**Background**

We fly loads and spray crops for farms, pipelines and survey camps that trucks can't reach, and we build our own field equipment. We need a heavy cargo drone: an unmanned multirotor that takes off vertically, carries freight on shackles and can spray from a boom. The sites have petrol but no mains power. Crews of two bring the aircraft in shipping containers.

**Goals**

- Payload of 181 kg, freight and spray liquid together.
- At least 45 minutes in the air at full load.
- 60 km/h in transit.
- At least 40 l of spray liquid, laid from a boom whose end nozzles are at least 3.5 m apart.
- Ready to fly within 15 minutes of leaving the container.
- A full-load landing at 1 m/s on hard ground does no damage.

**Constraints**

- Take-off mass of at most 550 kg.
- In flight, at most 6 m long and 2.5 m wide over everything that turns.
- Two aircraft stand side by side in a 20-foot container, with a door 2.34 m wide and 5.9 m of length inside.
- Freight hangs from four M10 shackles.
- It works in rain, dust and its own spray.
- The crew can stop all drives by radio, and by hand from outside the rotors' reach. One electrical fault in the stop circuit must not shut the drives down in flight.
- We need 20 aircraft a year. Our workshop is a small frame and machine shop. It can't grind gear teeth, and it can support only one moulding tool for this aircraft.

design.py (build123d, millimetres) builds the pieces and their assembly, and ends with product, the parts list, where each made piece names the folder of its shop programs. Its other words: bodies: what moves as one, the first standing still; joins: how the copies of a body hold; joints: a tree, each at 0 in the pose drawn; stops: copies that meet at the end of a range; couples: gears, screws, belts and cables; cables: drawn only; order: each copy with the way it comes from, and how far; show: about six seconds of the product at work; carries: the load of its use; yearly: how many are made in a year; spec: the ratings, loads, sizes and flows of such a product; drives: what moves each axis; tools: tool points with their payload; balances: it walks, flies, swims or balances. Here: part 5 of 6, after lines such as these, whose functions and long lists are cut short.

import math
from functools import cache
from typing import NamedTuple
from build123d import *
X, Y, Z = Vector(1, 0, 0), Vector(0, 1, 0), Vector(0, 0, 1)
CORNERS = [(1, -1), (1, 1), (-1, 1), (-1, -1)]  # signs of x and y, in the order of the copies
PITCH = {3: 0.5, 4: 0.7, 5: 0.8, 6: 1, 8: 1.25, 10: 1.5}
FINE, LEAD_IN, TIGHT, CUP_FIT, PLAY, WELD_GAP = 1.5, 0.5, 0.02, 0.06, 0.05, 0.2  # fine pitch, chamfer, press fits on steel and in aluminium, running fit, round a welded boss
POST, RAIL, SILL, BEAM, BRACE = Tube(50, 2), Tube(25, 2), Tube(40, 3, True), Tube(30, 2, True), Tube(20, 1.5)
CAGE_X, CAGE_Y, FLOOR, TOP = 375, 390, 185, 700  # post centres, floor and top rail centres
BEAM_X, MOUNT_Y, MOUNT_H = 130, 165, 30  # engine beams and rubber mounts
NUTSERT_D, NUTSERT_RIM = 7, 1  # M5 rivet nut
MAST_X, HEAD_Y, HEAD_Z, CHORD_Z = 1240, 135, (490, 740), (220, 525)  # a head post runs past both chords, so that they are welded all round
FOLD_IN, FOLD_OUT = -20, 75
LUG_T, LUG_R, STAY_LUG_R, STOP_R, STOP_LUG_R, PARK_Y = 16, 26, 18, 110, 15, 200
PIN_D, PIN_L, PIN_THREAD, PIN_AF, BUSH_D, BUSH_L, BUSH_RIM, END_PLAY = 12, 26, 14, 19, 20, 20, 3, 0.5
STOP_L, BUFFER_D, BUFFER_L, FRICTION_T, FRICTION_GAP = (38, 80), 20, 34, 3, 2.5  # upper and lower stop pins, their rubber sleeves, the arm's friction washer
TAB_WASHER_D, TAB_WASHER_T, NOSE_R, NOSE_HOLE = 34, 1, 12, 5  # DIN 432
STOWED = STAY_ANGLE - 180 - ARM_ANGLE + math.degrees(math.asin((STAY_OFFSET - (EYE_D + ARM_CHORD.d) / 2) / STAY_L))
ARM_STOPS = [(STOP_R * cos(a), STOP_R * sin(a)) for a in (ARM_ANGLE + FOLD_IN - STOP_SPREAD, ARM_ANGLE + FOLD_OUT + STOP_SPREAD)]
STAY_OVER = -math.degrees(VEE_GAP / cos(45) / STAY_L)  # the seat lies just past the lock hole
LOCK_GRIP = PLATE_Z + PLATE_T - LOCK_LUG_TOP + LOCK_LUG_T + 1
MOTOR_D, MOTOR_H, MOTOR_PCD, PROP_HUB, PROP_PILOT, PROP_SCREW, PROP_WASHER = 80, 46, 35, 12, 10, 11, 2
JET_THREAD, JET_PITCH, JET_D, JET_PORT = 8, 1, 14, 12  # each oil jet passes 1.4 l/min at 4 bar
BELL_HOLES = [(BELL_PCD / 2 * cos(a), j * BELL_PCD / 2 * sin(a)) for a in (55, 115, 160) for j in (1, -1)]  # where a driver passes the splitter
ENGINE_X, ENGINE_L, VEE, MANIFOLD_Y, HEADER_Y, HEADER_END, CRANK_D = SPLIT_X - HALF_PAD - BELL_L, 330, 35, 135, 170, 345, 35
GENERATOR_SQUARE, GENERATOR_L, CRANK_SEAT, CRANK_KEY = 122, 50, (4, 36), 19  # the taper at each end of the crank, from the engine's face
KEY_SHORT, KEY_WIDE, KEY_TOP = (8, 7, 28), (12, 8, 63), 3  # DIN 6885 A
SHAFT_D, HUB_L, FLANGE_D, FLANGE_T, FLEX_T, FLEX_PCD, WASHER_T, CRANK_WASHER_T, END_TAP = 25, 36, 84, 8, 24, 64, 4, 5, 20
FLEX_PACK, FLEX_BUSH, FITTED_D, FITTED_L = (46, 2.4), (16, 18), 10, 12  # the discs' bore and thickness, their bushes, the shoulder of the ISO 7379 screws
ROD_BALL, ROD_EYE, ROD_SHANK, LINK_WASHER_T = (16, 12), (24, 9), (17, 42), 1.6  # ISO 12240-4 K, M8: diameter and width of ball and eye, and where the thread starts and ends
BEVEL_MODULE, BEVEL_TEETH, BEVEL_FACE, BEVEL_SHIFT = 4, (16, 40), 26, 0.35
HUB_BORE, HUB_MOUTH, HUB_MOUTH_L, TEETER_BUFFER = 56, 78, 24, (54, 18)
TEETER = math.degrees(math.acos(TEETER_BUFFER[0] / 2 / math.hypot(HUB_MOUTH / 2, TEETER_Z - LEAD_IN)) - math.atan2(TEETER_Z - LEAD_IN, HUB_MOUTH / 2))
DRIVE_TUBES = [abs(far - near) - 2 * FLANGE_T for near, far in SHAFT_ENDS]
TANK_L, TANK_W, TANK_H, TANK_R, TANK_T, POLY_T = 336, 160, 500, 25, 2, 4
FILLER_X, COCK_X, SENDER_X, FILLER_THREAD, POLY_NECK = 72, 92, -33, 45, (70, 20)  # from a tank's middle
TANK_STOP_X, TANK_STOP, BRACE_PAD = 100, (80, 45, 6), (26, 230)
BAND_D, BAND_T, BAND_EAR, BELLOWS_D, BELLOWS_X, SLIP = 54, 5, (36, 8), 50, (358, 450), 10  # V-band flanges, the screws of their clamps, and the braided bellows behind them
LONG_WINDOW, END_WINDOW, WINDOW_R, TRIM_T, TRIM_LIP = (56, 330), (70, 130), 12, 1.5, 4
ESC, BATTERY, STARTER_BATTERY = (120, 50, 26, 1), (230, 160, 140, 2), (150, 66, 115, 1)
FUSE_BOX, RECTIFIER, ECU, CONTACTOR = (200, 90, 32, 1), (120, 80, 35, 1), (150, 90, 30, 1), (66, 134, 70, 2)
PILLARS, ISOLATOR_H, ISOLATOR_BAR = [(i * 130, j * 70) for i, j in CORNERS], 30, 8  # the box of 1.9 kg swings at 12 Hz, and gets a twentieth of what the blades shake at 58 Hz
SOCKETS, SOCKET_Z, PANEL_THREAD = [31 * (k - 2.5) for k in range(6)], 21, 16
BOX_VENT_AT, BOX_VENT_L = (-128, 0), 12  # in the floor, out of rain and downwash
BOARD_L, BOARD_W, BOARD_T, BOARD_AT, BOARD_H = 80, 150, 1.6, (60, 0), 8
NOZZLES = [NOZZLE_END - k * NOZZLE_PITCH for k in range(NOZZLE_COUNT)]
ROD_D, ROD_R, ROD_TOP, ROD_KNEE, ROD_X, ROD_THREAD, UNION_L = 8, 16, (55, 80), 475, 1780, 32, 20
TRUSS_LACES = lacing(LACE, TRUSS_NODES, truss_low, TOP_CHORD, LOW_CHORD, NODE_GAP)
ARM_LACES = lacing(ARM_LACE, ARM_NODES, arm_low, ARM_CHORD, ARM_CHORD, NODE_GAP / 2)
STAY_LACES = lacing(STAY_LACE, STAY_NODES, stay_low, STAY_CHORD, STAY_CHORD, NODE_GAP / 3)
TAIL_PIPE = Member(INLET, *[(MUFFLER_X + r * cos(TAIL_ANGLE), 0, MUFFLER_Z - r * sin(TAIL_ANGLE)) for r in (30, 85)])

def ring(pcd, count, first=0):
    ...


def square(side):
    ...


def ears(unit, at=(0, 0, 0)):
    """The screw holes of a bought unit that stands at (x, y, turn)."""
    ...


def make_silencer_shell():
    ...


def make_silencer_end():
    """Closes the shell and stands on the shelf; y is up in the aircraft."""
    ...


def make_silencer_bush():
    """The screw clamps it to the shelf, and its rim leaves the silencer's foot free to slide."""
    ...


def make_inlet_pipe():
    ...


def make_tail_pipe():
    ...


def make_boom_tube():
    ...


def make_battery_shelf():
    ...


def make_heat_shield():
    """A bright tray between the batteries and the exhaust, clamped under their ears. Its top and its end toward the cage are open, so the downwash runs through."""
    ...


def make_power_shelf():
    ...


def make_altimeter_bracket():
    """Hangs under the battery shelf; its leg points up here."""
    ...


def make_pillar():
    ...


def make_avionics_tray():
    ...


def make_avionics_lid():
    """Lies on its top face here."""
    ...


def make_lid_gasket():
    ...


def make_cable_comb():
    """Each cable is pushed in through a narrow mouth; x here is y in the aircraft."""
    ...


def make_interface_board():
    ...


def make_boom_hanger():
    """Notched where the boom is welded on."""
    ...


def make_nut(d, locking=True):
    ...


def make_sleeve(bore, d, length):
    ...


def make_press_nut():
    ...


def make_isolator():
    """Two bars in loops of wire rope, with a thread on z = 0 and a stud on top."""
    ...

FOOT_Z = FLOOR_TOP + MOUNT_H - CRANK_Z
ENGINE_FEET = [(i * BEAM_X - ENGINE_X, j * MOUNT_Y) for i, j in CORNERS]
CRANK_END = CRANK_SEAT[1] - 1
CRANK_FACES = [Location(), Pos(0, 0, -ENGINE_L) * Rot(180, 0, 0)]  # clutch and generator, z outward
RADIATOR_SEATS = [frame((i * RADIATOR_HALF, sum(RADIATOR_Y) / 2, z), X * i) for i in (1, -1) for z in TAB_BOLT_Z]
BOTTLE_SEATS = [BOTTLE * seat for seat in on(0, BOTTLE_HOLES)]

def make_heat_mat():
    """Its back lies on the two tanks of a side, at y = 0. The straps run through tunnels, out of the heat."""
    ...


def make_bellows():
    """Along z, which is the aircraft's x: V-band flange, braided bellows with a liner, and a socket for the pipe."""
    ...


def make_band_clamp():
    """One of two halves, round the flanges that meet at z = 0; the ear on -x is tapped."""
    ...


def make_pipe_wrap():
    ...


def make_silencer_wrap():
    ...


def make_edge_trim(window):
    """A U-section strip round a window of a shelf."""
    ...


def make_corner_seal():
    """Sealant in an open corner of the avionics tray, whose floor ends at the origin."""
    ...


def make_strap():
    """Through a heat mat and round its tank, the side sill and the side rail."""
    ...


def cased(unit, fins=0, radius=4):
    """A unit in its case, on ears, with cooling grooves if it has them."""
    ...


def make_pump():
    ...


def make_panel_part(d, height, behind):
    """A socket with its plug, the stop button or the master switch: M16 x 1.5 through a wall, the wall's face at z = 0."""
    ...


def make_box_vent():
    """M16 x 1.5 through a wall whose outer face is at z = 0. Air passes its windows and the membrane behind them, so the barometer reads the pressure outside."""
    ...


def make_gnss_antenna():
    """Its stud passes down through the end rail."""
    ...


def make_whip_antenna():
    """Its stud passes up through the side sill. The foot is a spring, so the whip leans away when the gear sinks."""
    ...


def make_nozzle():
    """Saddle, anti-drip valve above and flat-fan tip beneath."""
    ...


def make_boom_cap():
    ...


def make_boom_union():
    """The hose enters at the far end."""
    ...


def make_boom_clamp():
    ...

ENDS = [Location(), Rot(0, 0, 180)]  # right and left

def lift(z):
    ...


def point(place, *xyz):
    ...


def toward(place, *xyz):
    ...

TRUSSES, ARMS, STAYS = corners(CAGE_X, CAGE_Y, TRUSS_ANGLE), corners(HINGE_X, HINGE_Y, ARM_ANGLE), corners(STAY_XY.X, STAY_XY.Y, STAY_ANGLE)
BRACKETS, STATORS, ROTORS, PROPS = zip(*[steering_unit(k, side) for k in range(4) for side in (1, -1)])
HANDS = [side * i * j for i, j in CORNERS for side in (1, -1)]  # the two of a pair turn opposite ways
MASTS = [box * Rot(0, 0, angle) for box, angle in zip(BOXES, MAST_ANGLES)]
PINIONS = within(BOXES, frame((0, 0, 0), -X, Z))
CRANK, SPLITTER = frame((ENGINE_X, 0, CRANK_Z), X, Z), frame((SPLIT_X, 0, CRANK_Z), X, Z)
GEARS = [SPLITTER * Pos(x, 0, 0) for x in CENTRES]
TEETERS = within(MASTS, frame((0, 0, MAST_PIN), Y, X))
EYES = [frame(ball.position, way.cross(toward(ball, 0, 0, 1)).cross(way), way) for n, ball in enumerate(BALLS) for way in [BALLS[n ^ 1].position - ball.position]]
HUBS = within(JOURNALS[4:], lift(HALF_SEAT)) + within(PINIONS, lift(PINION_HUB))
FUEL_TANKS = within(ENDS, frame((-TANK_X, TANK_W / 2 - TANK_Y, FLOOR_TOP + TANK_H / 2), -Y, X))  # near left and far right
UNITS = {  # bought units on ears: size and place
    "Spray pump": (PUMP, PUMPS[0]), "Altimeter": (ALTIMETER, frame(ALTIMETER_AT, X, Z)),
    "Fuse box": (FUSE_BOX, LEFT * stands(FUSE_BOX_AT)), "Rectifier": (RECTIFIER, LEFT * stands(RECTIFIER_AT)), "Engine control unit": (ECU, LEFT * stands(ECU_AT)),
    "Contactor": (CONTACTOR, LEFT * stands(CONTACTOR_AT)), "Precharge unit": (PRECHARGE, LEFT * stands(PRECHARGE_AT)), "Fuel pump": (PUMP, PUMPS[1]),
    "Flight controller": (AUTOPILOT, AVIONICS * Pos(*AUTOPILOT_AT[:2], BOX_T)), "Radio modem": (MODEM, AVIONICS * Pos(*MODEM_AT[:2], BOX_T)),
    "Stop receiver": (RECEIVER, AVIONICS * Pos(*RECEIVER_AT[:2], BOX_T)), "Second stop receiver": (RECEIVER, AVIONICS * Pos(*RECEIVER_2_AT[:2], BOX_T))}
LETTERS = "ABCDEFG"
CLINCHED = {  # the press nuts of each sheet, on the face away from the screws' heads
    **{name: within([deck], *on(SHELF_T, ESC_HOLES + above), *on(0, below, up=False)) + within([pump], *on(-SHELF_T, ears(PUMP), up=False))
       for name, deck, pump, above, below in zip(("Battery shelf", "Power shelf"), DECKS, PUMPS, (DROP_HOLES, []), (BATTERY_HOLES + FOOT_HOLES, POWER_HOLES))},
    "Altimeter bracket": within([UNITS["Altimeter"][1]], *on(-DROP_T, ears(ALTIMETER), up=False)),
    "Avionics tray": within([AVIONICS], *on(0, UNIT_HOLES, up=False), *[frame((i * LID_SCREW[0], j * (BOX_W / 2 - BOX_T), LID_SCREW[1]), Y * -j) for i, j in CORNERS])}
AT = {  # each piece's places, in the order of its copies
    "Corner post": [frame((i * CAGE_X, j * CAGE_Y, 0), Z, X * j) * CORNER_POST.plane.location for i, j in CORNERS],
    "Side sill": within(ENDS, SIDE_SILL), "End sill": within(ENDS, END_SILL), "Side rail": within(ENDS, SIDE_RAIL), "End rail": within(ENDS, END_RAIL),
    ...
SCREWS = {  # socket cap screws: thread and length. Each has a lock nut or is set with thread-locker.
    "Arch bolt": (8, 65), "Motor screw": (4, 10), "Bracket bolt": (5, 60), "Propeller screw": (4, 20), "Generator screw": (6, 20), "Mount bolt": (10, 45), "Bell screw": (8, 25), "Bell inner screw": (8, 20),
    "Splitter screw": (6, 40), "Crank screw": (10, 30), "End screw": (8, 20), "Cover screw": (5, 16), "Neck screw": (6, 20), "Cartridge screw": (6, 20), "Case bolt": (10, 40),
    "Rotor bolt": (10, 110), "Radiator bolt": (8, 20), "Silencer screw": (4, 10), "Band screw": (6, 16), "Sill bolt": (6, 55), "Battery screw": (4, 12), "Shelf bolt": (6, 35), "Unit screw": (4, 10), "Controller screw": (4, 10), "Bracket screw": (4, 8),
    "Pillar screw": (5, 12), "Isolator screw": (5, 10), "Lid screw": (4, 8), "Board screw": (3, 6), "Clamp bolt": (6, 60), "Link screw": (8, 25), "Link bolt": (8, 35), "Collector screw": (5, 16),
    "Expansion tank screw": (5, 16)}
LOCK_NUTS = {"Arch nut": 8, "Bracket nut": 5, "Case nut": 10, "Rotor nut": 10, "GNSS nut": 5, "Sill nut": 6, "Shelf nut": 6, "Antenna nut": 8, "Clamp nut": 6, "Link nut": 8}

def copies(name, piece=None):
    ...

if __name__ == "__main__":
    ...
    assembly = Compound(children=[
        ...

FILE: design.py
        *copies("Tank strap", make_strap()),  # Tank strap
        *copies("Heat mat", make_heat_mat()),  # Heat mat
        *copies("Silencer shell", make_silencer_shell()),  # Silencer shell
        *copies("Silencer end", make_silencer_end()),  # Silencer end
        *copies("Inlet pipe", make_inlet_pipe()),  # Inlet pipe
        *copies("Bellows", make_bellows()),  # Bellows
        *copies("Band clamp", make_band_clamp()),  # Band clamp
        *copies("Band screw"),  # Band screw
        *copies("Tail pipe", make_tail_pipe()),  # Tail pipe
        *copies("Silencer bush", make_silencer_bush()),  # Silencer bush
        *copies("Silencer screw"),  # Silencer screw
        *copies("Silencer wrap", make_silencer_wrap()),  # Silencer wrap
        *copies("Pipe wrap", make_pipe_wrap()),  # Pipe wrap
        *copies("Battery shelf", make_battery_shelf()),  # Battery shelf
        *copies("Power shelf", make_power_shelf()),  # Power shelf
        *copies("Heat shield", make_heat_shield()),  # Heat shield
        *copies("Long window trim", make_edge_trim(LONG_WINDOW)),  # Long window trim
        *copies("End window trim", make_edge_trim(END_WINDOW)),  # End window trim
        *copies("Cable comb", make_cable_comb()),  # Cable comb
        *copies("Sill bolt"),  # Sill bolt
        *copies("Sill nut"),  # Sill nut
        *copies("Shelf bolt"),  # Shelf bolt
        *copies("Shelf nut"),  # Shelf nut
        *copies("Flight battery", cased(BATTERY)),  # Flight battery
        *copies("Starter battery", cased(STARTER_BATTERY)),  # Starter battery
        *copies("Battery screw"),  # Battery screw
        *copies("Spray pump", make_pump()),  # Spray pump
        *copies("Altimeter"),  # Altimeter
        *copies("Fuse box"),  # Fuse box
        *copies("Rectifier", cased(RECTIFIER, fins=7)),  # Rectifier
        *copies("Engine control unit"),  # Engine control unit
        *copies("Contactor", cased(CONTACTOR, radius=15)),  # Contactor
        *copies("Precharge unit"),  # Precharge unit
        *copies("Fuel pump", make_pump()),  # Fuel pump
        *copies("Flight controller"),  # Flight controller
        *copies("Radio modem"),  # Radio modem
        *copies("Stop receiver"),  # Stop receiver
        *copies("Second stop receiver"),  # Second stop receiver
        *copies("Motor controller", cased(ESC, fins=4)),  # Motor controller
        *copies("Unit screw"),  # Unit screw
        *copies("Controller screw"),  # Controller screw
        *copies("Altimeter bracket", make_altimeter_bracket()),  # Altimeter bracket
        *copies("Bracket screw"),  # Bracket screw
        *copies("Pillar", make_pillar()),  # Pillar
        *copies("Pillar screw"),  # Pillar screw
        *copies("Isolator", make_isolator()),  # Isolator
        *copies("Isolator screw"),  # Isolator screw
        *copies("Avionics tray", make_avionics_tray()),  # Avionics tray
        *copies("Avionics lid", make_avionics_lid()),  # Avionics lid
        *copies("Lid gasket", make_lid_gasket()),  # Lid gasket
        *copies("Lid screw"),  # Lid screw
        *copies("Press nut", make_press_nut()),  # Press nut
        *copies("Corner seal", make_corner_seal()),  # Corner seal
        *copies("Interface board", make_interface_board()),  # Interface board
        *copies("Standoff", make_sleeve(3, 4.2, BOARD_H)),  # Standoff
        *copies("Board screw"),  # Board screw
        *copies("Socket", make_panel_part(17, 34, 16)),  # Socket
        *copies("Socket nut", make_nut(PANEL_THREAD, False)),  # Socket nut
        *copies("Box vent", make_box_vent()),  # Box vent
        *copies("Vent nut", make_nut(PANEL_THREAD, False)),  # Vent nut
        *copies("Stop button", make_panel_part(30, 24, 30)),  # Stop button
        *copies("Master switch", make_panel_part(22, 28, 30)),  # Master switch
        *copies("Button nut", make_nut(PANEL_THREAD, False)),  # Button nut
        *copies("GNSS antenna", make_gnss_antenna()),  # GNSS antenna
        *copies("GNSS nut"),  # GNSS nut
        *copies("Radio antenna", make_whip_antenna()),  # Radio antenna
        *copies("Antenna nut"),  # Antenna nut
        *copies("Boom tube", make_boom_tube()),  # Boom tube
        *copies("Boom hanger", make_boom_hanger()),  # Boom hanger
        *copies("Boom cap", make_boom_cap()),  # Boom cap
        *copies("Boom clamp", make_boom_clamp()),  # Boom clamp
        *copies("Boom union", make_boom_union()),  # Boom union
        *copies("Nozzle", make_nozzle()),  # Nozzle
        *copies("Clamp bolt"),  # Clamp bolt
        *copies("Clamp nut"),  # Clamp nut
        *copies("Hanger nut", make_nut(ROD_D, False)),  # Hanger nut
    ])


# ---------------------------------------------------------------- The product
def every(*names):
    return [f"{name}-{n + 1}" for name in names for n in range(len(AT[name]))]


def share(k, parts, *names):
    """The copies that belong to the k-th of so many like assemblies."""
    return [copy for name in names for size in [len(AT[name]) // parts] for copy in every(name)[k * size:(k + 1) * size]]


def numbers(name, *which):
    return [f"{name}-{n}" for n in which]


def place_of(copy):
    name, _, n = copy.rpartition("-")
    return AT[name][int(n) - 1]


def made(material, finish, *names):
    return {name: {"folder": name.lower().replace(" ", "_"), "material": material, "finish": finish} for name in names}


def bought(what, finish, material, grams=None, threads=()):
    return {"bought": what, "finish": finish, "material": material, **({"grams": grams} if grams else {}), **({"threads": list(threads)} if threads else {})}


def thread(d, at, way, depth, male=False, pitch=None):
    return {"male": male, "d": d, "pitch": pitch or PITCH.get(d, FINE), "from": tuple(Vector(at)), "to": tuple(Vector(at) + way * depth)}


TRUSS_LACING, ARM_LACING, STAY_LACING = ([f"{kind} lace {c}" for c in LETTERS[:len(laces)]] for kind, laces in (("Truss", TRUSS_LACES), ("Arm", ARM_LACES), ("Stay", STAY_LACES)))
ARM_LACING += ["Arm upright", "Outer lace"]
ARM_FRAME, STAY_FRAME = ["Arm knuckle", "Arm top chord", "Arm lower chord", "Tip post", "Post sleeve", "Stay lug", *ARM_LACING], ["Stay knuckle", "Stay top chord", "Stay lower chord", "Stay eye", *STAY_LACING]
BLUE, BLACK, SILVER, STEEL, PLASTIC = "#2f4f9e paint", "black paint", "aluminium", "blackened steel", "black plastic"

ALLOY, SHEET, STAINLESS, SHAFT_STEEL = "aluminium 6061-T6", "aluminium 5052-H32", "stainless steel 304", "alloy steel 42CrMo4"
ENGINE_NAME, MOTOR_NAME = "petrol V4 engine 160 kW at 5700 rpm, turbocharged, with exhaust blankets, starter, throttle servo, scavenge pumps and oil-to-water cooler", "brushless outrunner motor 50 V 3.5 kW"
CLUTCH_NAME, GENERATOR_NAME = "centrifugal clutch with torsional damper 300 N m, taper bore and splined drum", "permanent-magnet generator 50 V 7 kW"
ROD_END_NAME = "rod end bearing ISO 12240-4 K, male M8, PTFE lined"
PLUG_THREAD = [thread(12, (0, 0, 0), -Z, 7, male=True)]
PIECES = {
    **made(ALLOY, BLUE, "Corner post", "Side sill", "End sill", "Side rail", "End rail", "Side brace", "End brace", "Engine beam", "Truss top chord", "Truss lower chord", "Head post", *TRUSS_LACING,
           "Truss strut", "Shelf bar", "Beam sleeve", "Sill sleeve", "Bar sleeve", "Whip sleeve", "Rail sleeve", "Mast plate", "Lock lug", "Stay stop", "Hinge lug", "Hanger", "Radiator tab", *ARM_FRAME, *STAY_FRAME,
           "Tank bearer", "Tank stop", "Payload lug", "Link lug", "Engine link", "Link end"),
    **made(SHEET, BLUE, "Mast seat", "Switch plate"), **made(SHEET, "#8b999b paint", "Panel"), **made(SHAFT_STEEL, BLACK, "Arch", "Skid", "Mast"),
    **made(SHAFT_STEEL, "zinc steel", "Hinge pin", "Arm stop", "Lower arm stop"), **made("phosphor bronze", "bronze", "Hinge bush"),
    **made(SHEET, SILVER, "Motor bracket", "Fuel tank shell", "Fuel tank wall", "Fuel tank end", "Fuel baffle", "Battery shelf", "Power shelf", "Heat shield", "Altimeter bracket", "Avionics tray", "Avionics lid"),
    **made(ALLOY, SILVER, "Gear case", "Gear cover", "Gear neck", "Pinion cartridge", "Splitter case", "Splitter cover", "Clutch bell", "Filler neck", "Fuel outlet", "Pillar"),
    **made(ALLOY, "black anodised aluminium", "Propeller washer", "Clamp plate", "Rotor hub"), **made("aluminium 7075-T6", "black anodised aluminium", "Shaft flange"),
    **made(SHAFT_STEEL, STEEL, "Mast spacer", "Pinion shaft", "Coupling hub", "End washer", "Crank washer"), **made("case-hardening steel 16MnCr5", "steel", "Input gear", "Idler gear", "Output gear"),
    **made("HDPE", "#55595c plastic", "Spray tank"), **made("foam", "black rubber", "Lid gasket"), **made("rubber NBR", "black rubber", "Cable comb"), **made("FR4", "green", "Interface board"),
    **made(STAINLESS, "stainless steel", "Silencer shell", "Silencer end", "Silencer bush", "Inlet pipe", "Tail pipe", "Boom tube", "Boom hanger"),
    **{name: {"bought": f"ISO4762 M{d}x{length}"} for name, (d, length) in SCREWS.items()}, **{name: {"bought": f"ISO7040 M{d}"} for name, d in LOCK_NUTS.items()},
    **{name: {"bought": what} for name, what in {
        "Panel screw": "ISO7380 M5x12", "Hanger nut": "ISO4032 M8", "Jam nut": "ISO4032 M8", "Link washer": "ISO7089 M8", "Socket nut": "ISO4035 M16x1.5", "Vent nut": "ISO4035 M16x1.5", "Button nut": "ISO4035 M16x1.5", "Standoff": "STANDOFF M3x8",
        "Press nut": "CLINCH M4", "Splitter dowel": "ISO2338 6x20", "Rotor dowel": "ISO2338 6x20", "Cover O-ring": "ORING 165x2", "Neck O-ring": "ORING 67x2", "Cartridge O-ring": "ORING 73x2"}.items()},
    **{f"{use} {ring} ring": bought(what, "steel", "bearing steel 100Cr6", grams) for use, what, masses in (
        ("Roller", "cylindrical roller bearing NJ206 C4 30x62x16", (60, 140)), ("Mast", "taper roller bearing 32008 X 40x68x19", (185, 90)), ("Foot", "cylindrical roller bearing NJ206 C4 30x62x16", (60, 140)),
        ("Pinion", "taper roller bearing 33205 25x52x22", (145, 75)), ("Tail", "taper roller bearing 32005 X 25x47x15", (75, 35)))
       for ring, grams in zip(("inner", "outer"), masses)},
    **{f"{name} key": bought(f"parallel key DIN 6885 A {w}x{h}x{length}, hardened and tempered", "steel", SHAFT_STEEL) for name, (w, h, length) in (("Short", KEY_SHORT), ("Wide", KEY_WIDE))},
    **dict.fromkeys(("Hub seal", "Mast seal"), bought("radial shaft seal DIN 3760 40x52x7", "black rubber", "rubber FKM", 14)),
    **{name: bought(f"bevel gear m4 z{teeth}, cut to order, case-hardened to 60 HRC and ground", "steel", "case-hardening steel 16MnCr5") for name, teeth in zip(("Bevel pinion", "Bevel wheel"), BEVEL_TEETH)},
    "Pinion shim": bought("shim ring DIN 988 25x35x1", "steel", "spring steel"), "Wheel shim": bought("shim ring DIN 988 42x52x1", "steel", "spring steel"),
    "Stay shim": bought("shim ring DIN 988 12x18x1", "stainless steel", "stainless spring steel 301"),
    "Flex disc": bought("steel disc pack 250 N m, 1 degree, 1 mm axial, with six reamed and tapped bushes", "stainless steel", "stainless spring steel 301", 190,
                        [thread(8, (x, y, z), way, FLEX_BUSH[1] - FITTED_L + FLANGE_T - 0.5) for first, z, way in ((0, FLEX_BUSH[1], -Z), (60, FLEX_T - FLEX_BUSH[1], Z)) for x, y in ring(FLEX_PCD, 3, first)]),
    **dict.fromkeys(("Hub screw", "Flange screw"), bought("shoulder screw ISO 7379 10x12 M8", STEEL, "steel", 21, [thread(8, (0, 0, -FITTED_L), -Z, 13, male=True)])),
    **{f"{name} drive tube": bought(f"filament-wound carbon drive tube 45x41, axial modulus 100 GPa, 400 N m, cut to {length:g}", "#16181a plastic", "carbon-epoxy", grams)
       for name, length, grams in zip(("Short", "Long"), DRIVE_TUBES, (290, 500))},
    "Oil union": bought("hose union M12x1.5 taper", "zinc steel", "steel", 25, PLUG_THREAD),
    **{name: bought(f"swivel {kind} M8x1 taper with 1.2 mm oil jet", "zinc steel", "steel", 20, [thread(JET_THREAD, (0, 0, 0), -Z, 6, male=True, pitch=JET_PITCH)])
       for name, kind in (("Oil jet", "tee"), ("End oil jet", "elbow"))},
    "Rod end": bought(ROD_END_NAME, "zinc steel", "steel", 26, [thread(8, (ROD_SHANK[0], 0, 0), X, ROD_SHANK[1] - ROD_SHANK[0], male=True)]), "Rod end ball": bought(ROD_END_NAME, "steel", "bearing steel 100Cr6", 10),
    "Tab washer": bought("tab washer with nose DIN 432 15", "zinc steel", "steel DC01"), "Friction washer": bought("rubber washer 12.5x25x3", "black rubber", "rubber NBR", 2),
    "Stop buffer": bought(f"rubber tube 12x20, cut to {BUFFER_L}", "black rubber", "rubber EPDM", 8),
    "Bellows": bought("braided exhaust bellows 40 with liner and V-band flange", "stainless steel", STAINLESS, 220),
    "Band clamp": bought("half of a two-piece V-band clamp 54", "stainless steel", STAINLESS, 55, [thread(6, (-BAND_EAR[0], 1, 0), Y, BAND_EAR[1] - 1)]),
    "Fuel cock": bought("angle ball valve for petrol, M12x1.5 taper, with 8 mm hose tail", "brass", "brass", 75, PLUG_THREAD),
    "Oil plug": bought("magnetic drain plug M12x1.5 with captive seal", "zinc steel", "steel", 18, PLUG_THREAD), "Breather": bought("gearbox breather M12x1.5", PLASTIC, "brass", 25, PLUG_THREAD),
    "Speed sensor": bought("Hall gear-tooth sensor 5 V M12x1.5", PLASTIC, "stainless steel", 45, PLUG_THREAD),
    "Teeter pin": bought("dowel pin ISO 8734 20x80, hardened to 60 HRC and ground", "steel", "bearing steel 100Cr6", 197),
    "Teeter bearing": bought("closed-end drawn cup needle bearing 20x26x16, sealed, with thrust pad", "steel", "bearing steel 100Cr6", 20),
    "Teeter buffer": bought(f"rubber tube 40x54, cut to {TEETER_BUFFER[1]}", "black rubber", "rubber NBR", 22), "Brace pad": bought(f"slit rubber tube 20x26, cut to {BRACE_PAD[1]}", "black rubber", "rubber NBR", 58),
    "Level sender": bought("capacitive fuel level sender 12 V M12x1.5, probe 500, with vent nipple", PLASTIC, "aluminium", 120, PLUG_THREAD),
    "Fuel collector": bought("fuel collector 0.5 l with two inlet check valves and two vents", SILVER, "aluminium", 380),
    "Skid plug": bought("ribbed plug for tube 30x2", "black rubber", "TPE", 4), "Post plug": bought("ribbed plug for tube 40x5", "black rubber", "TPE", 8),
    "Rivet nut": bought("blind rivet nut M5", "stainless steel", STAINLESS, 2, [thread(5, (0, 0, NUTSERT_RIM), -Z, 12)]), "Lock pin": bought(f"ball lock pin 10x{LOCK_GRIP:g}", "stainless steel", "stainless steel 420", 86),
    "Cable tie": bought("cable tie 9 mm", "white plastic", "PA6", 3), **dict.fromkeys(("Lead tie", "Hose tie"), bought("cable tie 4.8 mm", PLASTIC, "PA6", 1)), "Tank strap": bought("cam buckle strap 25 mm", "black fabric", "fabric", 90),
    **{f"{name} window trim": bought(f"edge trim for 3 mm sheet, cut to {2 * sum(size) - 20}", "black rubber", "rubber NBR") for name, size in (("Long", LONG_WINDOW), ("End", END_WINDOW))},
    "Corner seal": bought("polysulphide sealant", "black rubber", "rubber, polysulphide", 3), "Heat mat": bought("heat shield mat 8 mm, basalt felt with foil and strap tunnels", "#3a3c3e fabric", "felt", 360),
    "Pipe wrap": bought("woven basalt exhaust tape with stainless ties, wound 10 thick on pipe 40", "black fabric", "fabric", 150), "Silencer wrap": bought("woven basalt exhaust tape with stainless ties, wound 10 thick on shell 114", "black fabric", "fabric", 350),
    "Fuel hose end": bought("fuel hose 8 mm with screw clip", "black rubber", "rubber NBR", 12), "Spray hose end": bought("spray hose 13 mm with screw clip", "black rubber", "rubber EPDM", 16),
    "Engine": bought(ENGINE_NAME, "#26282a paint", "aluminium", 78800, [thread(8, (0, -v, u), -X, 20) for u, v in BELL_HOLES]
                     + [thread(6, (-ENGINE_L, y, z), X, 16) for y, z in square(GENERATOR_SQUARE)] + [thread(10, (x, y, FOOT_Z), Z, 22) for x, y in ENGINE_FEET]),
    "Crankshaft": bought(ENGINE_NAME, "steel", "steel", 3200, [thread(10, point(face, 0, 0, CRANK_END), toward(face, 0, 0, -1), 28) for face in CRANK_FACES]),
    "Clutch shoes": bought(CLUTCH_NAME, "steel", "steel", 3000), "Clutch drum": bought(CLUTCH_NAME, STEEL, "steel", 2000),
    "Generator stator": bought(GENERATOR_NAME, BLACK, "aluminium", 3600), "Generator rotor": bought(GENERATOR_NAME, "steel", "steel", 1600),
    "Engine mount": bought("rubber bobbin mount 50x30 M10", "black", "steel and elastomer", 150, [thread(10, (0, 0, 0), Z, 18), thread(10, (0, 0, MOUNT_H), Z, 18, male=True)]),
    "Isolator": bought("wire rope isolator 2.5 N/mm, 8 mm of travel, M5", "stainless steel", "aluminium", 16, [thread(5, (0, 0, 0), Z, ISOLATOR_BAR), thread(5, (0, 0, ISOLATOR_H), Z, 10, male=True)]),
    # A loaded hover puts 107 kW into coolant and oil; the fans pass 2.6 m3/s.
    "Radiator": bought("radiator 125 kW at 75 K, with 1.2 bar recovery cap, rubber-bushed inserts and two guarded brushless fans 50 V 1.05 kW", BLACK, "aluminium", 12500,
                       [thread(d, seat.position, toward(seat, 0, 0, -1), depth) for d, depth, seats in ((8, 16, RADIATOR_SEATS), (5, 12, BOTTLE_SEATS)) for seat in seats]),
    "Expansion tank": bought("coolant expansion tank 0.9 l with dip tube and vented cap", "white plastic", "PP", 190),
    "Fuel cap": bought("vented fuel cap M45x2", PLASTIC, "PA6", 40, [thread(FILLER_THREAD, (0, 0, 0), -Z, 14, pitch=2)]), "Spray cap": bought("vented push-on tank cap 70", "black rubber", "rubber NBR", 50),
    "Spray outlet": bought("weld-on hose elbow 13 mm", "#55595c plastic", "HDPE", 12),
    "Motor stator": bought(MOTOR_NAME, "copper", "aluminium", 480, [thread(4, (x, y, 0), Z, 9) for x, y in ring(MOTOR_PCD, 4, 45)]),
    "Motor rotor": bought(MOTOR_NAME, BLACK, "aluminium", 330, [thread(4, (x, y, MOTOR_H), -Z, 9) for x, y in ring(2 * PROP_SCREW, 2)]),
    "Propeller CCW": bought("carbon propeller 24x8 in, CCW", "#16181a plastic", "carbon-epoxy", 95), "Propeller CW": bought("carbon propeller 24x8 in, CW", "#16181a plastic", "carbon-epoxy", 95),
    **{f"{side} lift rotor": bought(f"two-blade carbon aircraft propeller 2.0 m, fixed pitch of 1.53 m, {way}", "#1d2a2a plastic", "carbon-epoxy", 5500) for side, way in (("Right", "CCW"), ("Left", "CW"))},
    "Motor controller": bought("potted brushless motor controller 60 V 100 A with CAN", BLACK, "aluminium", 260),
    "Flight battery": bought("lithium battery 14S 50 V 20 Ah 600 A, with 400 A fuse, protection board and thermistor", PLASTIC, "PC-ABS V0", 6800),
    "Starter battery": bought("LiFePO4 starter battery 12 V 8 Ah, with fuse, protection board and thermistor", PLASTIC, "PC-ABS V0", 1400),
    "Fuse box": bought("fused distributor 60 V, eight ways of 80 A and one of 50 A, with four 12 V ways of 15 A and a 5 V 2 A converter", PLASTIC, "PBT-GF30 V0", 750),
    "Rectifier": bought("regulating rectifier 58 V 140 A, fused, with 12 V 30 A output", BLACK, "aluminium", 900),
    "Engine control unit": bought("two-lane engine control unit 12 V with CAN, a supply and a run input for each lane, and two fuel level inputs", BLACK, "aluminium", 650),
    "Contactor": bought("paired DC contactors 60 V 600 A, linked in parallel, each with its coil 12 V 3 W and a mirror contact", PLASTIC, "PBT-GF30 V0", 920),
    "Precharge unit": bought("precharge unit 60 V, 22 ohm with relay and fuse, ready contact at 95 percent", BLACK, "aluminium", 120),
    "Spray pump": bought("diaphragm pump 12 V 48 W 8 l/min with twin-inlet filter", PLASTIC, "PP", 1100), "Fuel pump": bought("twin fuel pump 12 V 60 W with filter, regulator and shut-off solenoid", BLACK, "aluminium", 1000),
    "Altimeter": bought("laser altimeter 12 V 2 W with CAN", PLASTIC, "PC", 120), "Flight controller": bought("flight controller 5 V 3 W, two supply inputs, two inertial units, barometer and RTK receiver", PLASTIC, "aluminium", 130),
    "Radio modem": bought("encrypted radio modem 5 V 2 W", SILVER, "aluminium", 90),
    **dict.fromkeys(("Stop receiver", "Second stop receiver"), bought("radio stop receiver 12 V 1 W, one NC contact that opens on command only, with passive antenna splitter", SILVER, "aluminium", 70)),
    "Socket": bought("keyed circular socket M16 with its plug, IP67", PLASTIC, "PA6-GF30 V0", 35, [thread(PANEL_THREAD, (0, 0, 0), -Z, 12, male=True)]),
    "Box vent": bought("membrane vent M16x1.5 with O-ring, IP67, 4 l/min at 70 mbar", PLASTIC, "PA6-GF30 V0", 5, [thread(PANEL_THREAD, (0, 0, 0), -Z, BOX_VENT_L, male=True)]),
    "Stop button": bought("emergency stop switch M16, two NC contacts, 12 V 5 A", "red plastic", "PC", 35, [thread(PANEL_THREAD, (0, 0, 0), -Z, 12, male=True)]),
    "Master switch": bought("key switch M16, two poles 12 V 30 A, off, on and spring-return arm", PLASTIC, "PA6-GF30 V0", 60, [thread(PANEL_THREAD, (0, 0, 0), -Z, 12, male=True)]),
    "GNSS antenna": bought("GNSS antenna 5 V on an M5 stud", "#8b999b plastic", "ASA", 45, [thread(5, (0, 0, 0), -Z, RAIL.d + 9, male=True)]),
    "Radio antenna": bought("whip antenna 868 MHz with a spring foot, on an M8 stud", PLASTIC, "PC", 45, [thread(8, (0, 0, 0), Z, SILL.d + 12, male=True)]),
    "Nozzle": bought("clamp-on nozzle body with anti-drip valve and 120 degree fan tip", PLASTIC, "acetal", 22), "Boom cap": bought("compression stop end 12 mm", PLASTIC, "acetal", 4),
    "Boom clamp": bought("pipe clamp DIN 3015-1 group 1a, 12 mm", PLASTIC, "PP", 20), "Boom union": bought("compression union 12 mm", PLASTIC, "acetal", 12),
}
for piece, planned in {  # threads that two made pieces share
    **{name: [thread(PIN_THREAD, (0, 0, -2), -Z, LUG_T + washer - 2, male=True)] for name, washer in (("Hinge pin", TAB_WASHER_T), ("Arm stop", 0), ("Lower arm stop", 0))},
    "Hinge lug": [thread(PIN_THREAD, (x, y, 0), Z, LUG_T) for x, y in [(0, 0), *ARM_STOPS]],
    "Stay lug": [thread(PIN_THREAD, (0, 0, 0), Z, LUG_T)]}.items():
    PIECES[piece]["threads"] = planned

CORNER_NAMES = ["near right", "far right", "far left", "near left"]
SIDE_NAMES = ["right", "left"]
PROP_NAMES = [f"{corner} {level} propeller" for corner in CORNER_NAMES for level in ("upper", "lower")]
PROP_COPIES = [f"Propeller {'CCW' if hand > 0 else 'CW'}-{n // 2 + 1}" for n, hand in enumerate(HANDS)]
BODIES = {
    "frame": [],
    **{f"{name} arm": share(k, 4, *ARM_FRAME, "Cable tie", "Friction washer", "Motor bracket", "Motor stator", "Motor screw", "Bracket bolt", "Bracket nut") + share(k, 8, "Hinge bush") + share(4 + k, 8, "Hinge pin", "Tab washer")
       for k, name in enumerate(CORNER_NAMES)},
    **{f"{name} stay": share(k, 4, *STAY_FRAME, "Stay shim") + share(4 + k, 8, "Hinge bush") for k, name in enumerate(CORNER_NAMES)},
    **{f"{name} lock pin": share(k, 4, "Lock pin") for k, name in enumerate(CORNER_NAMES)},
    **{name: share(n, 8, "Motor rotor", "Propeller washer", "Propeller screw") + [PROP_COPIES[n]] for n, name in enumerate(PROP_NAMES)},
    "crank": every("Crankshaft", "Clutch shoes", "Clutch drum", "Input gear", "Generator rotor", "Crank washer", "Crank screw") + numbers("Short key", 7, 8) + ["End washer-7", "End screw-7"] + share(0, 3, "Roller inner ring"),
    "idler": every("Idler gear") + share(1, 3, "Roller inner ring"),
    "drive line": every("Output gear", "Coupling hub", "Flex disc", "Shaft flange", "Short drive tube", "Long drive tube", "Hub screw", "Flange screw", "Pinion shaft", "Pinion shim", "Bevel pinion", "Pinion inner ring", "Tail inner ring")
    + [copy for name in ("Short key", "End washer", "End screw") for copy in every(name)[:6]] + share(2, 3, "Roller inner ring"),
    **{f"{name} mast": share(k, 2, "Mast", "Wheel shim", "Bevel wheel", "Mast spacer", "Mast inner ring", "Foot inner ring", "Wide key", "Teeter pin", "Teeter buffer") for k, name in enumerate(SIDE_NAMES)},
    **{f"{name} lift rotor": share(k, 2, "Rotor hub", "Rotor dowel", "Teeter bearing", "Clamp plate", "Rotor bolt", "Rotor nut") + [f"{name.title()} lift rotor-1"] for k, name in enumerate(SIDE_NAMES)},
}


def joined(how, some, others):
    """Each of some to each of the others."""
    return [[a, b, how] for a in some for b in others]


def clinched(sheet):
    start = sum(len(places) for places in list(CLINCHED.values())[:list(CLINCHED).index(sheet)])
    return every("Press nut")[start:start + len(CLINCHED[sheet])]


def paired(how, some, others):
    return [[a, b, how] for a, b in zip(some, others)]


# Metal is TIG welded, and the spray tanks' elbows are welded on a hot plate. A press nut is clinched, and a hub that is pressed on also has its key. Hubs on tapers and splines are drawn home by a screw.
JOINS = [
    *[j for k, posts in enumerate(((1, 4), (2, 3))) for j in joined("weld", share(k, 2, "Side sill", "Side rail", "Side brace"), numbers("Corner post", *posts))],
    *[j for k in range(2) for j in joined("weld", share(k, 2, "End sill", "End rail", "End brace"), share(k, 2, "Corner post")) + joined("weld", share(k, 2, "Hanger", "Payload lug"), share(k, 2, "End sill"))
      + joined("weld", share(k, 2, "Mast plate", "Mast seat"), share(k, 2, "Head post")) + joined("weld", share(k, 2, "Truss strut"), share(k, 2, "Truss top chord"))
      + joined("weld", share(k, 2, "Shelf bar"), share(k, 2, "Truss lower chord"))
      + joined("weld", share(k, 2, "Beam sleeve"), share(k, 2, "Engine beam")) + joined("weld", share(k, 2, "Sill sleeve"), share(k, 2, "End sill")) + joined("weld", share(k, 2, "Bar sleeve"), share(k, 2, "Shelf bar"))
      + joined("press", share(k, 2, "Skid plug"), share(k, 2, "Skid"))
      + joined("weld", share(k, 2, "Tank stop"), share(k, 2, "Side sill")) + joined("glue", share(k, 2, "Brace pad"), share(k, 2, "Side brace")) + joined("weld", share(k, 2, "Link end"), share(k, 2, "Engine link"))
      + joined("clamp", share(k, 2, "Nozzle", "Boom clamp"), share(k, 2, "Boom tube"))],
    *paired("weld", every("Whip sleeve", "Rail sleeve", "Lock lug"), every("Side sill", "End rail", "Head post")), ["Switch plate-1", "Side sill-2", "weld"],
    *[j for k in range(2) for j in joined("tie", share(k, 2, "Hose tie"), [f"Truss top chord-{2 * k + 2}"]) + joined("weld", share(k, 2, "Radiator tab"), [f"Corner post-{k + 2}"])],
    *joined("tie", share(0, 2, "Lead tie"), ["Truss top chord-1"]), *joined("tie", share(1, 2, "Lead tie"), ["Truss top chord-4"]), *paired("glue", every("Cable comb"), every("Engine beam", "End sill")),
    *joined("weld", every("Engine beam", "Tank bearer", "End sill"), every("Side sill")), *joined("weld", every("Link lug"), ["Truss strut-1"]), *joined("weld", every("Arch"), every("Skid")),
    *[j for k in range(4) for j in joined("weld", share(k, 4, "Truss top chord", "Truss lower chord"), share(k, 4, "Corner post", "Head post"))
      + joined("weld", share(k, 4, *TRUSS_LACING), share(k, 4, "Truss top chord", "Truss lower chord")) + joined("weld", share(k, 4, "Hinge lug"), share(k, 4, "Corner post"))
      + joined("weld", share(k, 4, "Arm knuckle", "Tip post", *ARM_LACING), share(k, 4, "Arm top chord", "Arm lower chord")) + joined("weld", share(k, 4, "Stay lug", "Post sleeve"), share(k, 4, "Tip post"))
      + joined("weld", share(k, 4, "Stay knuckle", "Stay eye", *STAY_LACING), share(k, 4, "Stay top chord", "Stay lower chord"))
      + joined("press", share(k, 8, "Hinge bush"), share(k, 4, "Arm knuckle")) + joined("press", share(4 + k, 8, "Hinge bush"), share(k, 4, "Stay knuckle"))
      + joined("tie", share(k, 4, "Cable tie"), share(k, 4, "Arm lower chord")) + joined("weld", share(k, 4, "Stay stop"), share(k, 4, "Lock lug"))
      + joined("press", share(k, 4, "Post plug"), share(k, 4, "Head post"))],
    *paired("glue", every("Stop buffer"), every("Arm stop", "Lower arm stop")),
    *paired("crimp", every("Rivet nut"), numbers("Corner post", 1, 1, 1, 4, 4, 4) + every("Engine beam")),
    *[j for k, gear in enumerate(every("Input gear", "Idler gear", "Output gear")) for j in joined("press", share(k, 3, "Roller inner ring"), [gear])],
    *paired("press", every("Roller outer ring"), every("Splitter cover", "Splitter case") * 3), *joined("press", every("Splitter dowel"), ["Splitter case-1"]),
    *paired("press", every("Hub seal"), every("Splitter cover", "Splitter case", "Pinion cartridge", "Splitter case")), *paired("press", every("Mast seal"), every("Gear cover")),
    *paired("press", every("Coupling hub"), every("Output gear", "Output gear", "Pinion shaft")), *paired("press", every("Bevel pinion"), every("Pinion shaft")),
    *paired("glue", every("Shaft flange"), every("Short drive tube", "Long drive tube") * 2),
    *[j for k in range(2) for j in joined("press", share(k, 2, "Pinion inner ring", "Tail inner ring"), share(k, 2, "Pinion shaft")) + joined("press", share(k, 2, "Pinion outer ring", "Tail outer ring"), share(k, 2, "Pinion cartridge"))
      + joined("press", share(k, 2, "Mast inner ring", "Foot inner ring", "Bevel wheel", "Teeter pin"), share(k, 2, "Mast")) + paired("press", share(k, 2, "Foot outer ring", "Mast outer ring"), share(k, 2, "Gear neck", "Gear cover"))
      + joined("press", share(k, 2, "Teeter bearing", "Rotor dowel"), share(k, 2, "Rotor hub")) + joined("glue", share(k, 2, "Teeter buffer"), share(k, 2, "Mast"))],
    *[j for k in range(2) for j in joined("weld", share(k, 2, "Fuel tank wall", "Fuel tank end", "Fuel baffle", "Filler neck", "Fuel outlet"), share(k, 2, "Fuel tank shell"))
      + joined("weld", share(k, 2, "Fuel tank end", "Fuel baffle"), share(k, 2, "Fuel tank wall"))],
    *paired("press", every("Spray cap"), every("Spray tank")), *paired("weld", every("Spray outlet"), every("Spray tank")), *paired("clamp", every("Fuel hose end", "Spray hose end"), every("Fuel cock", "Spray outlet")),
    ["Splitter cover-1", "Splitter case-1", "glue"],  # flange sealant; the same closes the keyways and the spline under the end washers
    # Thread-locker on the screws that turn, and on the pins of the folds
    *paired("glue", every("End screw", "Crank screw"), every("Output gear", "Output gear", "Pinion shaft", "Pinion shaft", "Input gear", "Crankshaft", "Crankshaft")),
    *paired("glue", every("Hinge pin"), every("Hinge lug", "Stay lug")),
    *[j for k in range(4) for level, name in enumerate(("Arm stop", "Lower arm stop")) for j in joined("glue", share(k, 4, name), share(2 * k + level, 8, "Hinge lug"))],
    *[j for n in range(4) for j in joined("glue", share(n, 4, "Hub screw", "Flange screw"), share(n, 4, "Flex disc"))],
    *[j for n in range(8) for j in joined("glue", share(n, 8, "Propeller screw"), share(n, 8, "Motor rotor"))],
    *paired("weld", every("Bellows"), every("Inlet pipe")), *[j for k in range(2) for j in joined("clamp", share(k, 2, "Band clamp"), share(k, 2, "Bellows"))], *joined("clamp", every("Band clamp"), ["Engine-1"]),
    *paired("tie", every("Pipe wrap", "Silencer wrap"), every("Inlet pipe", "Silencer shell")),
    *[j for n, tank in enumerate(("Spray tank-1", "Fuel tank shell-2", "Spray tank-2", "Fuel tank shell-1"))
      for j in joined("tie", share(n, 4, "Tank strap"), [tank, *share(n // 2, 2, "Heat mat"), *share(1 - n // 2, 2, "Side sill", "Side rail")])],
    *joined("weld", every("Silencer end", "Inlet pipe", "Tail pipe"), ["Silencer shell-1"]), *joined("press", every("Standoff"), ["Avionics tray-1"]), ["Lid gasket-1", "Avionics lid-1", "glue"],
    *[j for sheet in CLINCHED for j in joined("press", clinched(sheet), every(sheet))], *joined("glue", every("Corner seal"), ["Avionics tray-1"]),
    *joined("press", every("Long window trim", "End window trim"), ["Power shelf-1"]),
    *paired("weld", every("Boom hanger"), every("Boom tube")),
    *paired("crimp", every("Boom cap", "Boom union"), every("Boom tube") * 2),
]


def hinge(name, on_body, moves, place, axis=1, **more):
    return {"name": name, "type": "hinge", "on": on_body, "moves": moves, "at": tuple(place.position), "axis": tuple(toward(place, 0, 0, axis)), **more}


LOCK_LIFT = LOCK_GRIP + 12
JOINTS = [
    hinge("engine", "frame", "crank", CRANK), hinge("idler", "frame", "idler", GEARS[1]), hinge("drive line", "frame", "drive line", GEARS[2]),
    *[hinge(f"{name} lift rotor", "frame", f"{name} mast", mast) for name, mast in zip(SIDE_NAMES, MASTS)],
    *[hinge(f"{name} teeter", f"{name} mast", f"{name} lift rotor", pin, range=[-TEETER, TEETER], holds_by="load") for name, pin in zip(SIDE_NAMES, TEETERS)],
    *[joint for k, (name, (i, j)) in enumerate(zip(CORNER_NAMES, CORNERS)) for joint in (
        {"name": f"{name} lock", "type": "slide", "on": "frame", "moves": f"{name} lock pin", "at": tuple(AT["Lock pin"][k].position), "axis": (0, 0, 1), "range": [0, LOCK_LIFT], "comes_out": True},
        hinge(f"{name} fold", "frame", f"{name} arm", ARMS[k] * lift(TOP), i * j, range=[FOLD_IN, FOLD_OUT], after={f"{name} lock": LOCK_LIFT, f"{name} stay": STOWED},
              holds_by=[f"Friction washer-{k + 1}", f"Hinge lug-{2 * k + 1}"]),
        hinge(f"{name} stay", f"{name} arm", f"{name} stay", STAYS[k] * lift(TOP), -i * j, range=[STAY_OVER, STOWED], after={f"{name} lock": LOCK_LIFT}))],
    *[hinge(name, f"{CORNER_NAMES[n // 2]} arm", name, PROPS[n], HANDS[n]) for n, name in enumerate(PROP_NAMES)],
]
STOPS = [{"joint": f"{name} {joint}", "at": at, "between": [f"{moving}-{k + 1}", fixed]} for k, name in enumerate(CORNER_NAMES) for joint, at, moving, fixed in (
    ("fold", FOLD_IN, "Arm top chord", f"Stop buffer-{2 * k + 1}"), ("fold", FOLD_OUT, "Arm top chord", f"Stop buffer-{2 * k + 2}"), ("stay", STAY_OVER, "Stay eye", f"Stay stop-{2 * k + 1}"),
    ("stay", STOWED, "Stay eye", f"Arm top chord-{k + 1}"), ("lock", 0, "Lock pin", f"Mast plate-{k // 2 + 1}"))]
STOPS += [{"joint": f"{name} teeter", "at": way * TEETER, "between": share(k, 2, "Rotor hub", "Teeter buffer")} for k, name in enumerate(SIDE_NAMES) for way in (1, -1)]


# Order of assembly
def put(some, way, travel):
    return [{"put": some, "from": tuple(way), "travel": travel}]


def home(some, travel=40, way=1):
    """Copies that go in along their own z axes, or against them: screws, nuts, bushes, rings."""
    steps = {}
    for copy in some:
        steps.setdefault(tuple(round(v, 6) + 0.0 for v in toward(place_of(copy), 0, 0, way)), []).append(copy)
    return [step for direction, group in steps.items() for step in put(group, direction, travel)]


def singly(some, travel):
    return [step for copy in some for step in home([copy], travel)]


def screwed(some):
    return home(some, max(SCREWS[copy.rpartition("-")[0]][1] for copy in some) + 2)


def led(some, *moves):
    return [{"put": some, "path": [tuple(move) for move in moves]}]


def beside(some, travel, *moves):
    """Nuts, which a spanner brings in from the side: each comes by the moves, mirrored on the side of -y, and then along its axis."""
    return [step for copy in some for place in [place_of(copy)] for step in led([copy], toward(place, 0, 0, travel), *[(v.X, math.copysign(v.Y, place.position.Y), v.Z) for v in moves])]


def wound(some, how):
    return [{"put": some, "in_place": how}]


def group(name, first, *steps):
    return [{"group": name, "steps": [{"put": first}, *[step for some in steps for step in some]]}]


def unit_screws(*names):
    starts = [sum(len(ears(unit)) for unit, _ in list(UNITS.values())[:list(UNITS).index(name)]) for name in names]
    return [f"Unit screw-{start + n + 1}" for name, start in zip(names, starts) for n in range(len(ears(UNITS[name][0])))]


def mounted(*names):
    return [step for name in names for step in home(every(name), 30) + screwed(unit_screws(name))]


def truss_steps(k):
    out, inward, slope = toward(ENDS[k], 1, 0, 0), -toward(ENDS[k], 1, 0, 0), (CHORD_Z[1] - CHORD_Z[0]) / (MAST_X - CAGE_X)
    return [*[step for n in (2 * k, 2 * k + 1) for name in ("Truss lower chord", "Head post") for step in put(share(n, 4, name), toward(TRUSSES[n], 1, 0, 0), 60)],
            *led(share(k, 2, "Shelf bar"), (inward - Z * slope) * 100, -Z * 100), *put(share(k, 2, *TRUSS_LACING), Z, 300), *put(share(k, 2, "Truss top chord"), Z, 60),
            *led(share(k, 2, "Truss strut"), inward * 100, Z * 100), *put(share(k, 2, "Mast seat"), out, 200),
            *[step for n in (2 * k, 2 * k + 1) for step in put(share(n, 4, "Lock lug"), Y * CORNERS[n][1], 40)], *put(share(k, 2, "Stay stop"), Z, 20), *put(share(k, 2, "Mast plate"), Z, 40)]


def pins(n):
    return home(share(n, 8, "Tab washer"), 10) + home(share(n, 8, "Hinge pin"), 45)


def arm_steps(k):
    mine = lambda *names: share(k, 4, *names)
    along, stay, inboard = toward(ARMS[k], 1, 0, 0), toward(STAYS[k], 1, 0, 0), toward(AT["Stay lug"][2 * k], 1, 0, 0)
    units = [step for n in (2 * k, 2 * k + 1) for step in group(f"steering unit {n + 1}", share(n, 8, "Motor bracket"), home(share(n, 8, "Motor stator", "Motor rotor"), 20), screwed(share(n, 8, "Motor screw")))
             + put([f"@steering unit {n + 1}"], Z * (-1) ** n, 60)]
    return [*group(f"stay {k + 1}", mine("Stay lower chord"), put(mine("Stay knuckle"), -stay, 30), put(mine("Stay eye"), stay, 30), put(mine(*STAY_LACING), Z, 200), put(mine("Stay top chord"), Z, 40),
                   home(share(4 + k, 8, "Hinge bush"), 25), home(mine("Stay shim"), 10)),
            *group(f"arm {k + 1}", mine("Arm lower chord"), put(mine("Arm knuckle"), -along, 30), put(mine("Tip post"), along, 40), put(mine(*ARM_LACING), Z, 500), put(mine("Arm top chord"), Z, 80),
                   put(mine("Stay lug"), inboard, 30), put(mine("Post sleeve"), along, 50), home(share(k, 8, "Hinge bush"), 25), put([f"@stay {k + 1}"], inboard, 60), pins(4 + k),
                   units, screwed(mine("Bracket bolt")), home(mine("Bracket nut"), 12), home(mine("Friction washer"), 10)),
            *led([f"@arm {k + 1}"], Y * CORNERS[k][1] * 45, along * 1100), *pins(k)]


def coupling_steps(n):
    """A hub with its flex disc, onto its key."""
    return [*group(f"coupling {n + 1}", share(n, 4, "Coupling hub"), home(share(n, 4, "Flex disc"), 10), home(share(n, 4, "Hub screw"), 27)), *home([f"Short key-{n + 1}"], 10),
            *put([f"@coupling {n + 1}"], toward(HUBS[n], 0, 0, 1), 45), *home([f"End washer-{n + 1}"], 30), *screwed([f"End screw-{n + 1}"])]


def gearbox_steps(k):
    mine = lambda *names: share(k, 2, *names)
    out = toward(PINIONS[k], 0, 0, 1)
    return [*group(f"cartridge {k + 1}", mine("Pinion cartridge"), put(mine("Pinion outer ring"), -out, 30), put(mine("Tail outer ring"), out, 30)),
            *group(f"pinion {k + 1}", mine("Pinion shaft"), put(mine("Pinion inner ring"), -out, 60), put(mine("Pinion shim")[:1], -out, 40), home([f"Short key-{5 + k}"], 10), put(mine("Bevel pinion"), -out, 40), home([f"End washer-{5 + k}"], 10),
                   screwed([f"End screw-{5 + k}"]), put(mine("Pinion shim")[1:], out, 60), put([f"@cartridge {k + 1}"], out, 110), put(mine("Tail inner ring"), out, 60), put([f"Hub seal-{3 + k}"], out, 40), wound(mine("Cartridge O-ring"), "opened")),
            *group(f"mast {k + 1}", mine("Mast"), put(mine("Foot inner ring"), -Z, 25), put(mine("Wheel shim"), Z, 285), home(mine("Wide key"), 10), put(mine("Bevel wheel"), Z, 295), put(mine("Mast spacer"), Z, 215), put(mine("Mast inner ring"), Z, 210)),
            *group(f"neck {k + 1}", mine("Gear neck"), put(mine("Foot outer ring"), Z, 90), wound(mine("Neck O-ring"), "opened"), home([f"Oil plug-{k + 1}"], 10)),
            *group(f"cover {k + 1}", mine("Gear cover"), put(mine("Mast outer ring"), -Z, 55), wound(mine("Cover O-ring"), "opened")),
            *group(f"hub {k + 1}", mine("Rotor hub"), home(mine("Rotor dowel"), 15)),
            *group(f"gearbox {k + 1}", mine("Gear case"), put([f"@neck {k + 1}"], -Z, 20), screwed(mine("Neck screw")), put([f"@pinion {k + 1}"], out, 70), screwed(mine("Cartridge screw")), coupling_steps(2 + k),
                   put([f"@mast {k + 1}"], Z, 220), put([f"@cover {k + 1}"], Z, 245), screwed(mine("Cover screw")), put(mine("Mast seal"), Z, 190), home(mine("Speed sensor") + [f"Breather-{k + 1}"], 75),
                   home(numbers("Oil jet", 2 * k + 1, 2 * k + 2) + [f"End oil jet-{k + 1}", f"Oil union-{k + 1}"], 12),
                   put(mine("Teeter buffer"), Z, 90), put([f"@hub {k + 1}"], Z, 80), home(mine("Teeter pin"), 90), home(mine("Teeter bearing"), 20)),
            *put([f"@gearbox {k + 1}"], Z, 240), *screwed(mine("Case bolt")), *beside(mine("Case nut")[:2], 90, out * -120, Z * 370), *beside(mine("Case nut")[2:], 20, out * 120, Z * 300), *singly(share(2 + k, 4, "Flange screw"), 27)]


def gear_steps(k, name):
    """All roller bearings come apart: here and in the mast gearboxes the inner rings are pressed onto their shafts, and the outer rings into their bare housings."""
    return group(name, every(name), home(share(k, 3, "Roller inner ring"), 60))


def link_steps(k):
    """The rod ends are screwed in to the length measured, and locked."""
    mine, side = lambda *names: share(k, 2, *names), Y * (2 * k - 1)
    ends = [step for n in (2 * k, 2 * k + 1) for out in [-toward(EYES[n], 1, 0, 0)] for step in group(f"rod end {n + 1}", share(n, 4, "Rod end", "Rod end ball"), put(share(n, 4, "Jam nut"), -out, 25))
            + put([f"@rod end {n + 1}"], out, 20)]
    return [*group(f"link {k + 1}", mine("Engine link"), home(mine("Link end"), 16), ends), *led([f"@link {k + 1}"], side * 13, X * 45, Z * -30, X * 65 - side * 35, side * -97, X * 1100),
            *put(mine("Link washer")[:1], -X, 30), *put(mine("Link washer")[1:], X, 30), *screwed(mine("Link screw")), *screwed(mine("Link bolt")), *home(mine("Link nut"), 15)]

def tank_steps(k):
    mine, out = lambda *names: share(k, 2, *names), toward(FUEL_TANKS[k], 0, 0, 1)
    return [*group(f"fuel tank {k + 1}", mine("Fuel tank shell"), put(mine("Fuel baffle"), out, 170), put(mine("Fuel tank end"), out, 170), home(mine("Filler neck", "Fuel outlet"), 10), put(mine("Fuel tank wall"), out, 20),
                   home(mine("Fuel cap", "Fuel cock"), 18), home(mine("Level sender"), TANK_H + 5)),
            *group(f"spray tank {k + 1}", mine("Spray tank"), home(mine("Spray outlet", "Spray cap"), 18)), *put([f"@fuel tank {k + 1}"], Z, 560), *put([f"@spray tank {k + 1}"], Z, 560)]


def boom_steps(k):
    out, nozzles = toward(ENDS[k], 1, 0, 0), share(k, 2, "Nozzle")
    outer = sum(x > ROD_X for x in NOZZLES)
    return [*group(f"boom {k + 1}", share(k, 2, "Boom tube"), put(share(k, 2, "Boom hanger"), -Z, 240), put(nozzles[:outer], out, 240), put(nozzles[outer:-1], -out, 1000), put(share(k, 2, "Boom clamp"), -out, 80),
                   put(nozzles[-1:], -out, 50), home(share(k, 2, "Boom cap", "Boom union"), 20), put(share(k, 2, "Hanger nut")[2:], Z, 30)),
            *put([f"@boom {k + 1}"], -Z, 300), *home(share(k, 2, "Hanger nut")[:2], 15), *screwed(share(k, 2, "Clamp bolt")), *beside(share(k, 2, "Clamp nut"), (12, 85)[k], *([Y * 50, Z * 450], [out * 130, Y * 50, Z * 400])[k])]


ORDER = [
    # The welded frame and its landing gear
    {"put": every("Corner post")}, *put(every("Side sill"), -Z, 60), *put(every("End sill"), -Z, 60), *put(every("Engine beam", "Tank bearer"), -Z, 50), *put(every("Tank stop"), Z, 20), *put(every("Side brace", "End brace"), Z, 540), *put(every("Side rail", "End rail"), Z, 50),
    *truss_steps(0), *truss_steps(1), *put(every("Hinge lug")[::2], Z, 20), *put(every("Hinge lug")[1::2], -Z, 20), *put(every("Hanger", "Payload lug", "Link lug"), -Z, 50), *put(every("Radiator tab", "Switch plate"), Y, 20),
    *put(every("Beam sleeve", "Bar sleeve"), Z, 560), *put(every("Whip sleeve"), -Z, 80), *put(every("Rail sleeve"), Z, 45), *put(share(0, 2, "Sill sleeve"), X, 45), *put(share(1, 2, "Sill sleeve"), -X, 45), *put(every("Cable comb"), Z, 10), *home(every("Post plug"), 18),
    *home(every("Arm stop"), 60), *home(every("Lower arm stop"), 100), *home(every("Stop buffer"), 40, -1), *home(every("Rivet nut"), 15), *wound(every("Brace pad"), "opened"),
    *group("landing gear", every("Arch"), put(["Skid-1"], X, 40), put(["Skid-2"], -X, 40), home(every("Skid plug"), 18)), *put(["@landing gear"], -Z, 150), *screwed(every("Arch bolt")), *beside(every("Arch nut"), 17, Z * -150),
    *group("right shelf", ["Battery shelf-1"], home(clinched("Battery shelf"), 5), home(share(0, 2, "Motor controller"), 30), screwed(share(0, 2, "Controller screw")),
           home(every("Altimeter bracket"), 20), home(clinched("Altimeter bracket"), 5), screwed(every("Bracket screw")), mounted("Spray pump", "Altimeter")),
    *group("lid", every("Avionics lid"), home(every("Lid gasket"), 25)),
    *group("left shelf", ["Power shelf-1"], home(clinched("Power shelf"), 5), wound(every("Long window trim", "End window trim"), "wound"),
           home(share(1, 2, "Motor controller"), 30), screwed(share(1, 2, "Controller screw")), mounted("Fuse box", "Rectifier", "Engine control unit", "Contactor", "Precharge unit", "Fuel pump"),
           home(every("Pillar"), 20), screwed(every("Pillar screw")), home(every("Isolator"), 15, -1),
           group("avionics", every("Avionics tray"), home(every("Standoff"), 12, -1), home(clinched("Avionics tray"), 5), wound(every("Corner seal"), "poured"), home(every("Socket", "Box vent"), 20), home(every("Socket nut", "Vent nut"), 18), mounted("Flight controller", "Radio modem", "Stop receiver", "Second stop receiver"),
                 home(every("Interface board"), 55), screwed(every("Board screw"))), put(["@avionics"], Z, 20), screwed(every("Isolator screw")), put(["@lid"], Z, 45), screwed(every("Lid screw"))),
    *led(["@right shelf"], X * 3, Z * 620), *led(["@left shelf"], X * -3, Z * 620), *screwed(every("Sill bolt")), *home(every("Sill nut"), 18), *screwed(every("Shelf bolt")), *home(every("Shelf nut"), 10),
    # Engine, clutch and splitter
    *gear_steps(0, "Input gear"), *gear_steps(1, "Idler gear"), *gear_steps(2, "Output gear"),
    *group("splitter cover", every("Splitter cover"), home(every("Roller outer ring")[::2], 40, -1)),
    *group("splitter", every("Splitter case"), home(every("Roller outer ring")[1::2], 40, -1), home(every("Splitter dowel"), 15),
           put(["@Idler gear"], X, 50), put(["@Input gear"], X, 110), put(["@Output gear"], X, 110), put(["@splitter cover"], X, 80),
           screwed(every("Splitter screw")), home(["Breather-3", "Oil union-3"], 12), home(numbers("Hub seal", 1, 2, 5), 40), coupling_steps(0), coupling_steps(1), put(every("Clutch bell"), -X, 45),
           screwed(every("Bell inner screw")), put(every("Clutch drum"), -X, 110), home(["End washer-7"], 70), home(["End screw-7"], 90)),
    *group("power plant", every("Engine", "Crankshaft"), home(numbers("Short key", 7, 8), 12), home(every("Clutch shoes"), 40), home(every("Generator stator", "Generator rotor"), 50), screwed(every("Generator screw")),
           home(every("Crank washer"), 20), home(every("Crank screw"), 45), put(["@splitter"], X, 60), screwed(every("Bell screw")), home(["Oil jet-5", "End oil jet-3"], 12), home(every("Engine mount"), 22, -1)),
    *put(["@power plant"], Z, 540), *screwed(every("Mount bolt")),
    *group("silencer", every("Silencer shell"), put(every("Inlet pipe"), -X, 50), put(every("Bellows"), -X, 15), put(every("Tail pipe"), TAIL_PIPE.plane.x_dir, 40), home(every("Silencer end"), 20)),
    *led(["@silencer"], X * 46, Z * 380), *home(every("Silencer bush"), 5), *screwed(every("Silencer screw")), *[step for copy in every("Band clamp") for step in put([copy], toward(place_of(copy), 0, 1, 0), 32)],
    *singly(every("Band screw"), 25), *put(every("Heat shield"), Z, 400), *put(every("Flight battery", "Starter battery"), Z, 400), *singly(every("Battery screw"), 170),
    # Engine links, drive shafts and mast gearboxes
    *link_steps(0), *link_steps(1),
    *[step for k, tube in enumerate(every("Short drive tube", "Long drive tube")) for step in group(f"shaft {k + 1}", [tube], home(numbers("Shaft flange", k + 1, k + 3), 50, -1))
      + led([f"@shaft {k + 1}"], -Z * 17, toward(ENDS[k], 1300, 0, 0)) + singly(share(k, 4, "Flange screw"), (130, 27)[k]) + gearbox_steps(k)],
    # Tanks, radiator, arms, boom, blades, panel
    *tank_steps(0), *tank_steps(1), *put(every("Fuel collector"), -Z, 70), *screwed(every("Collector screw")),
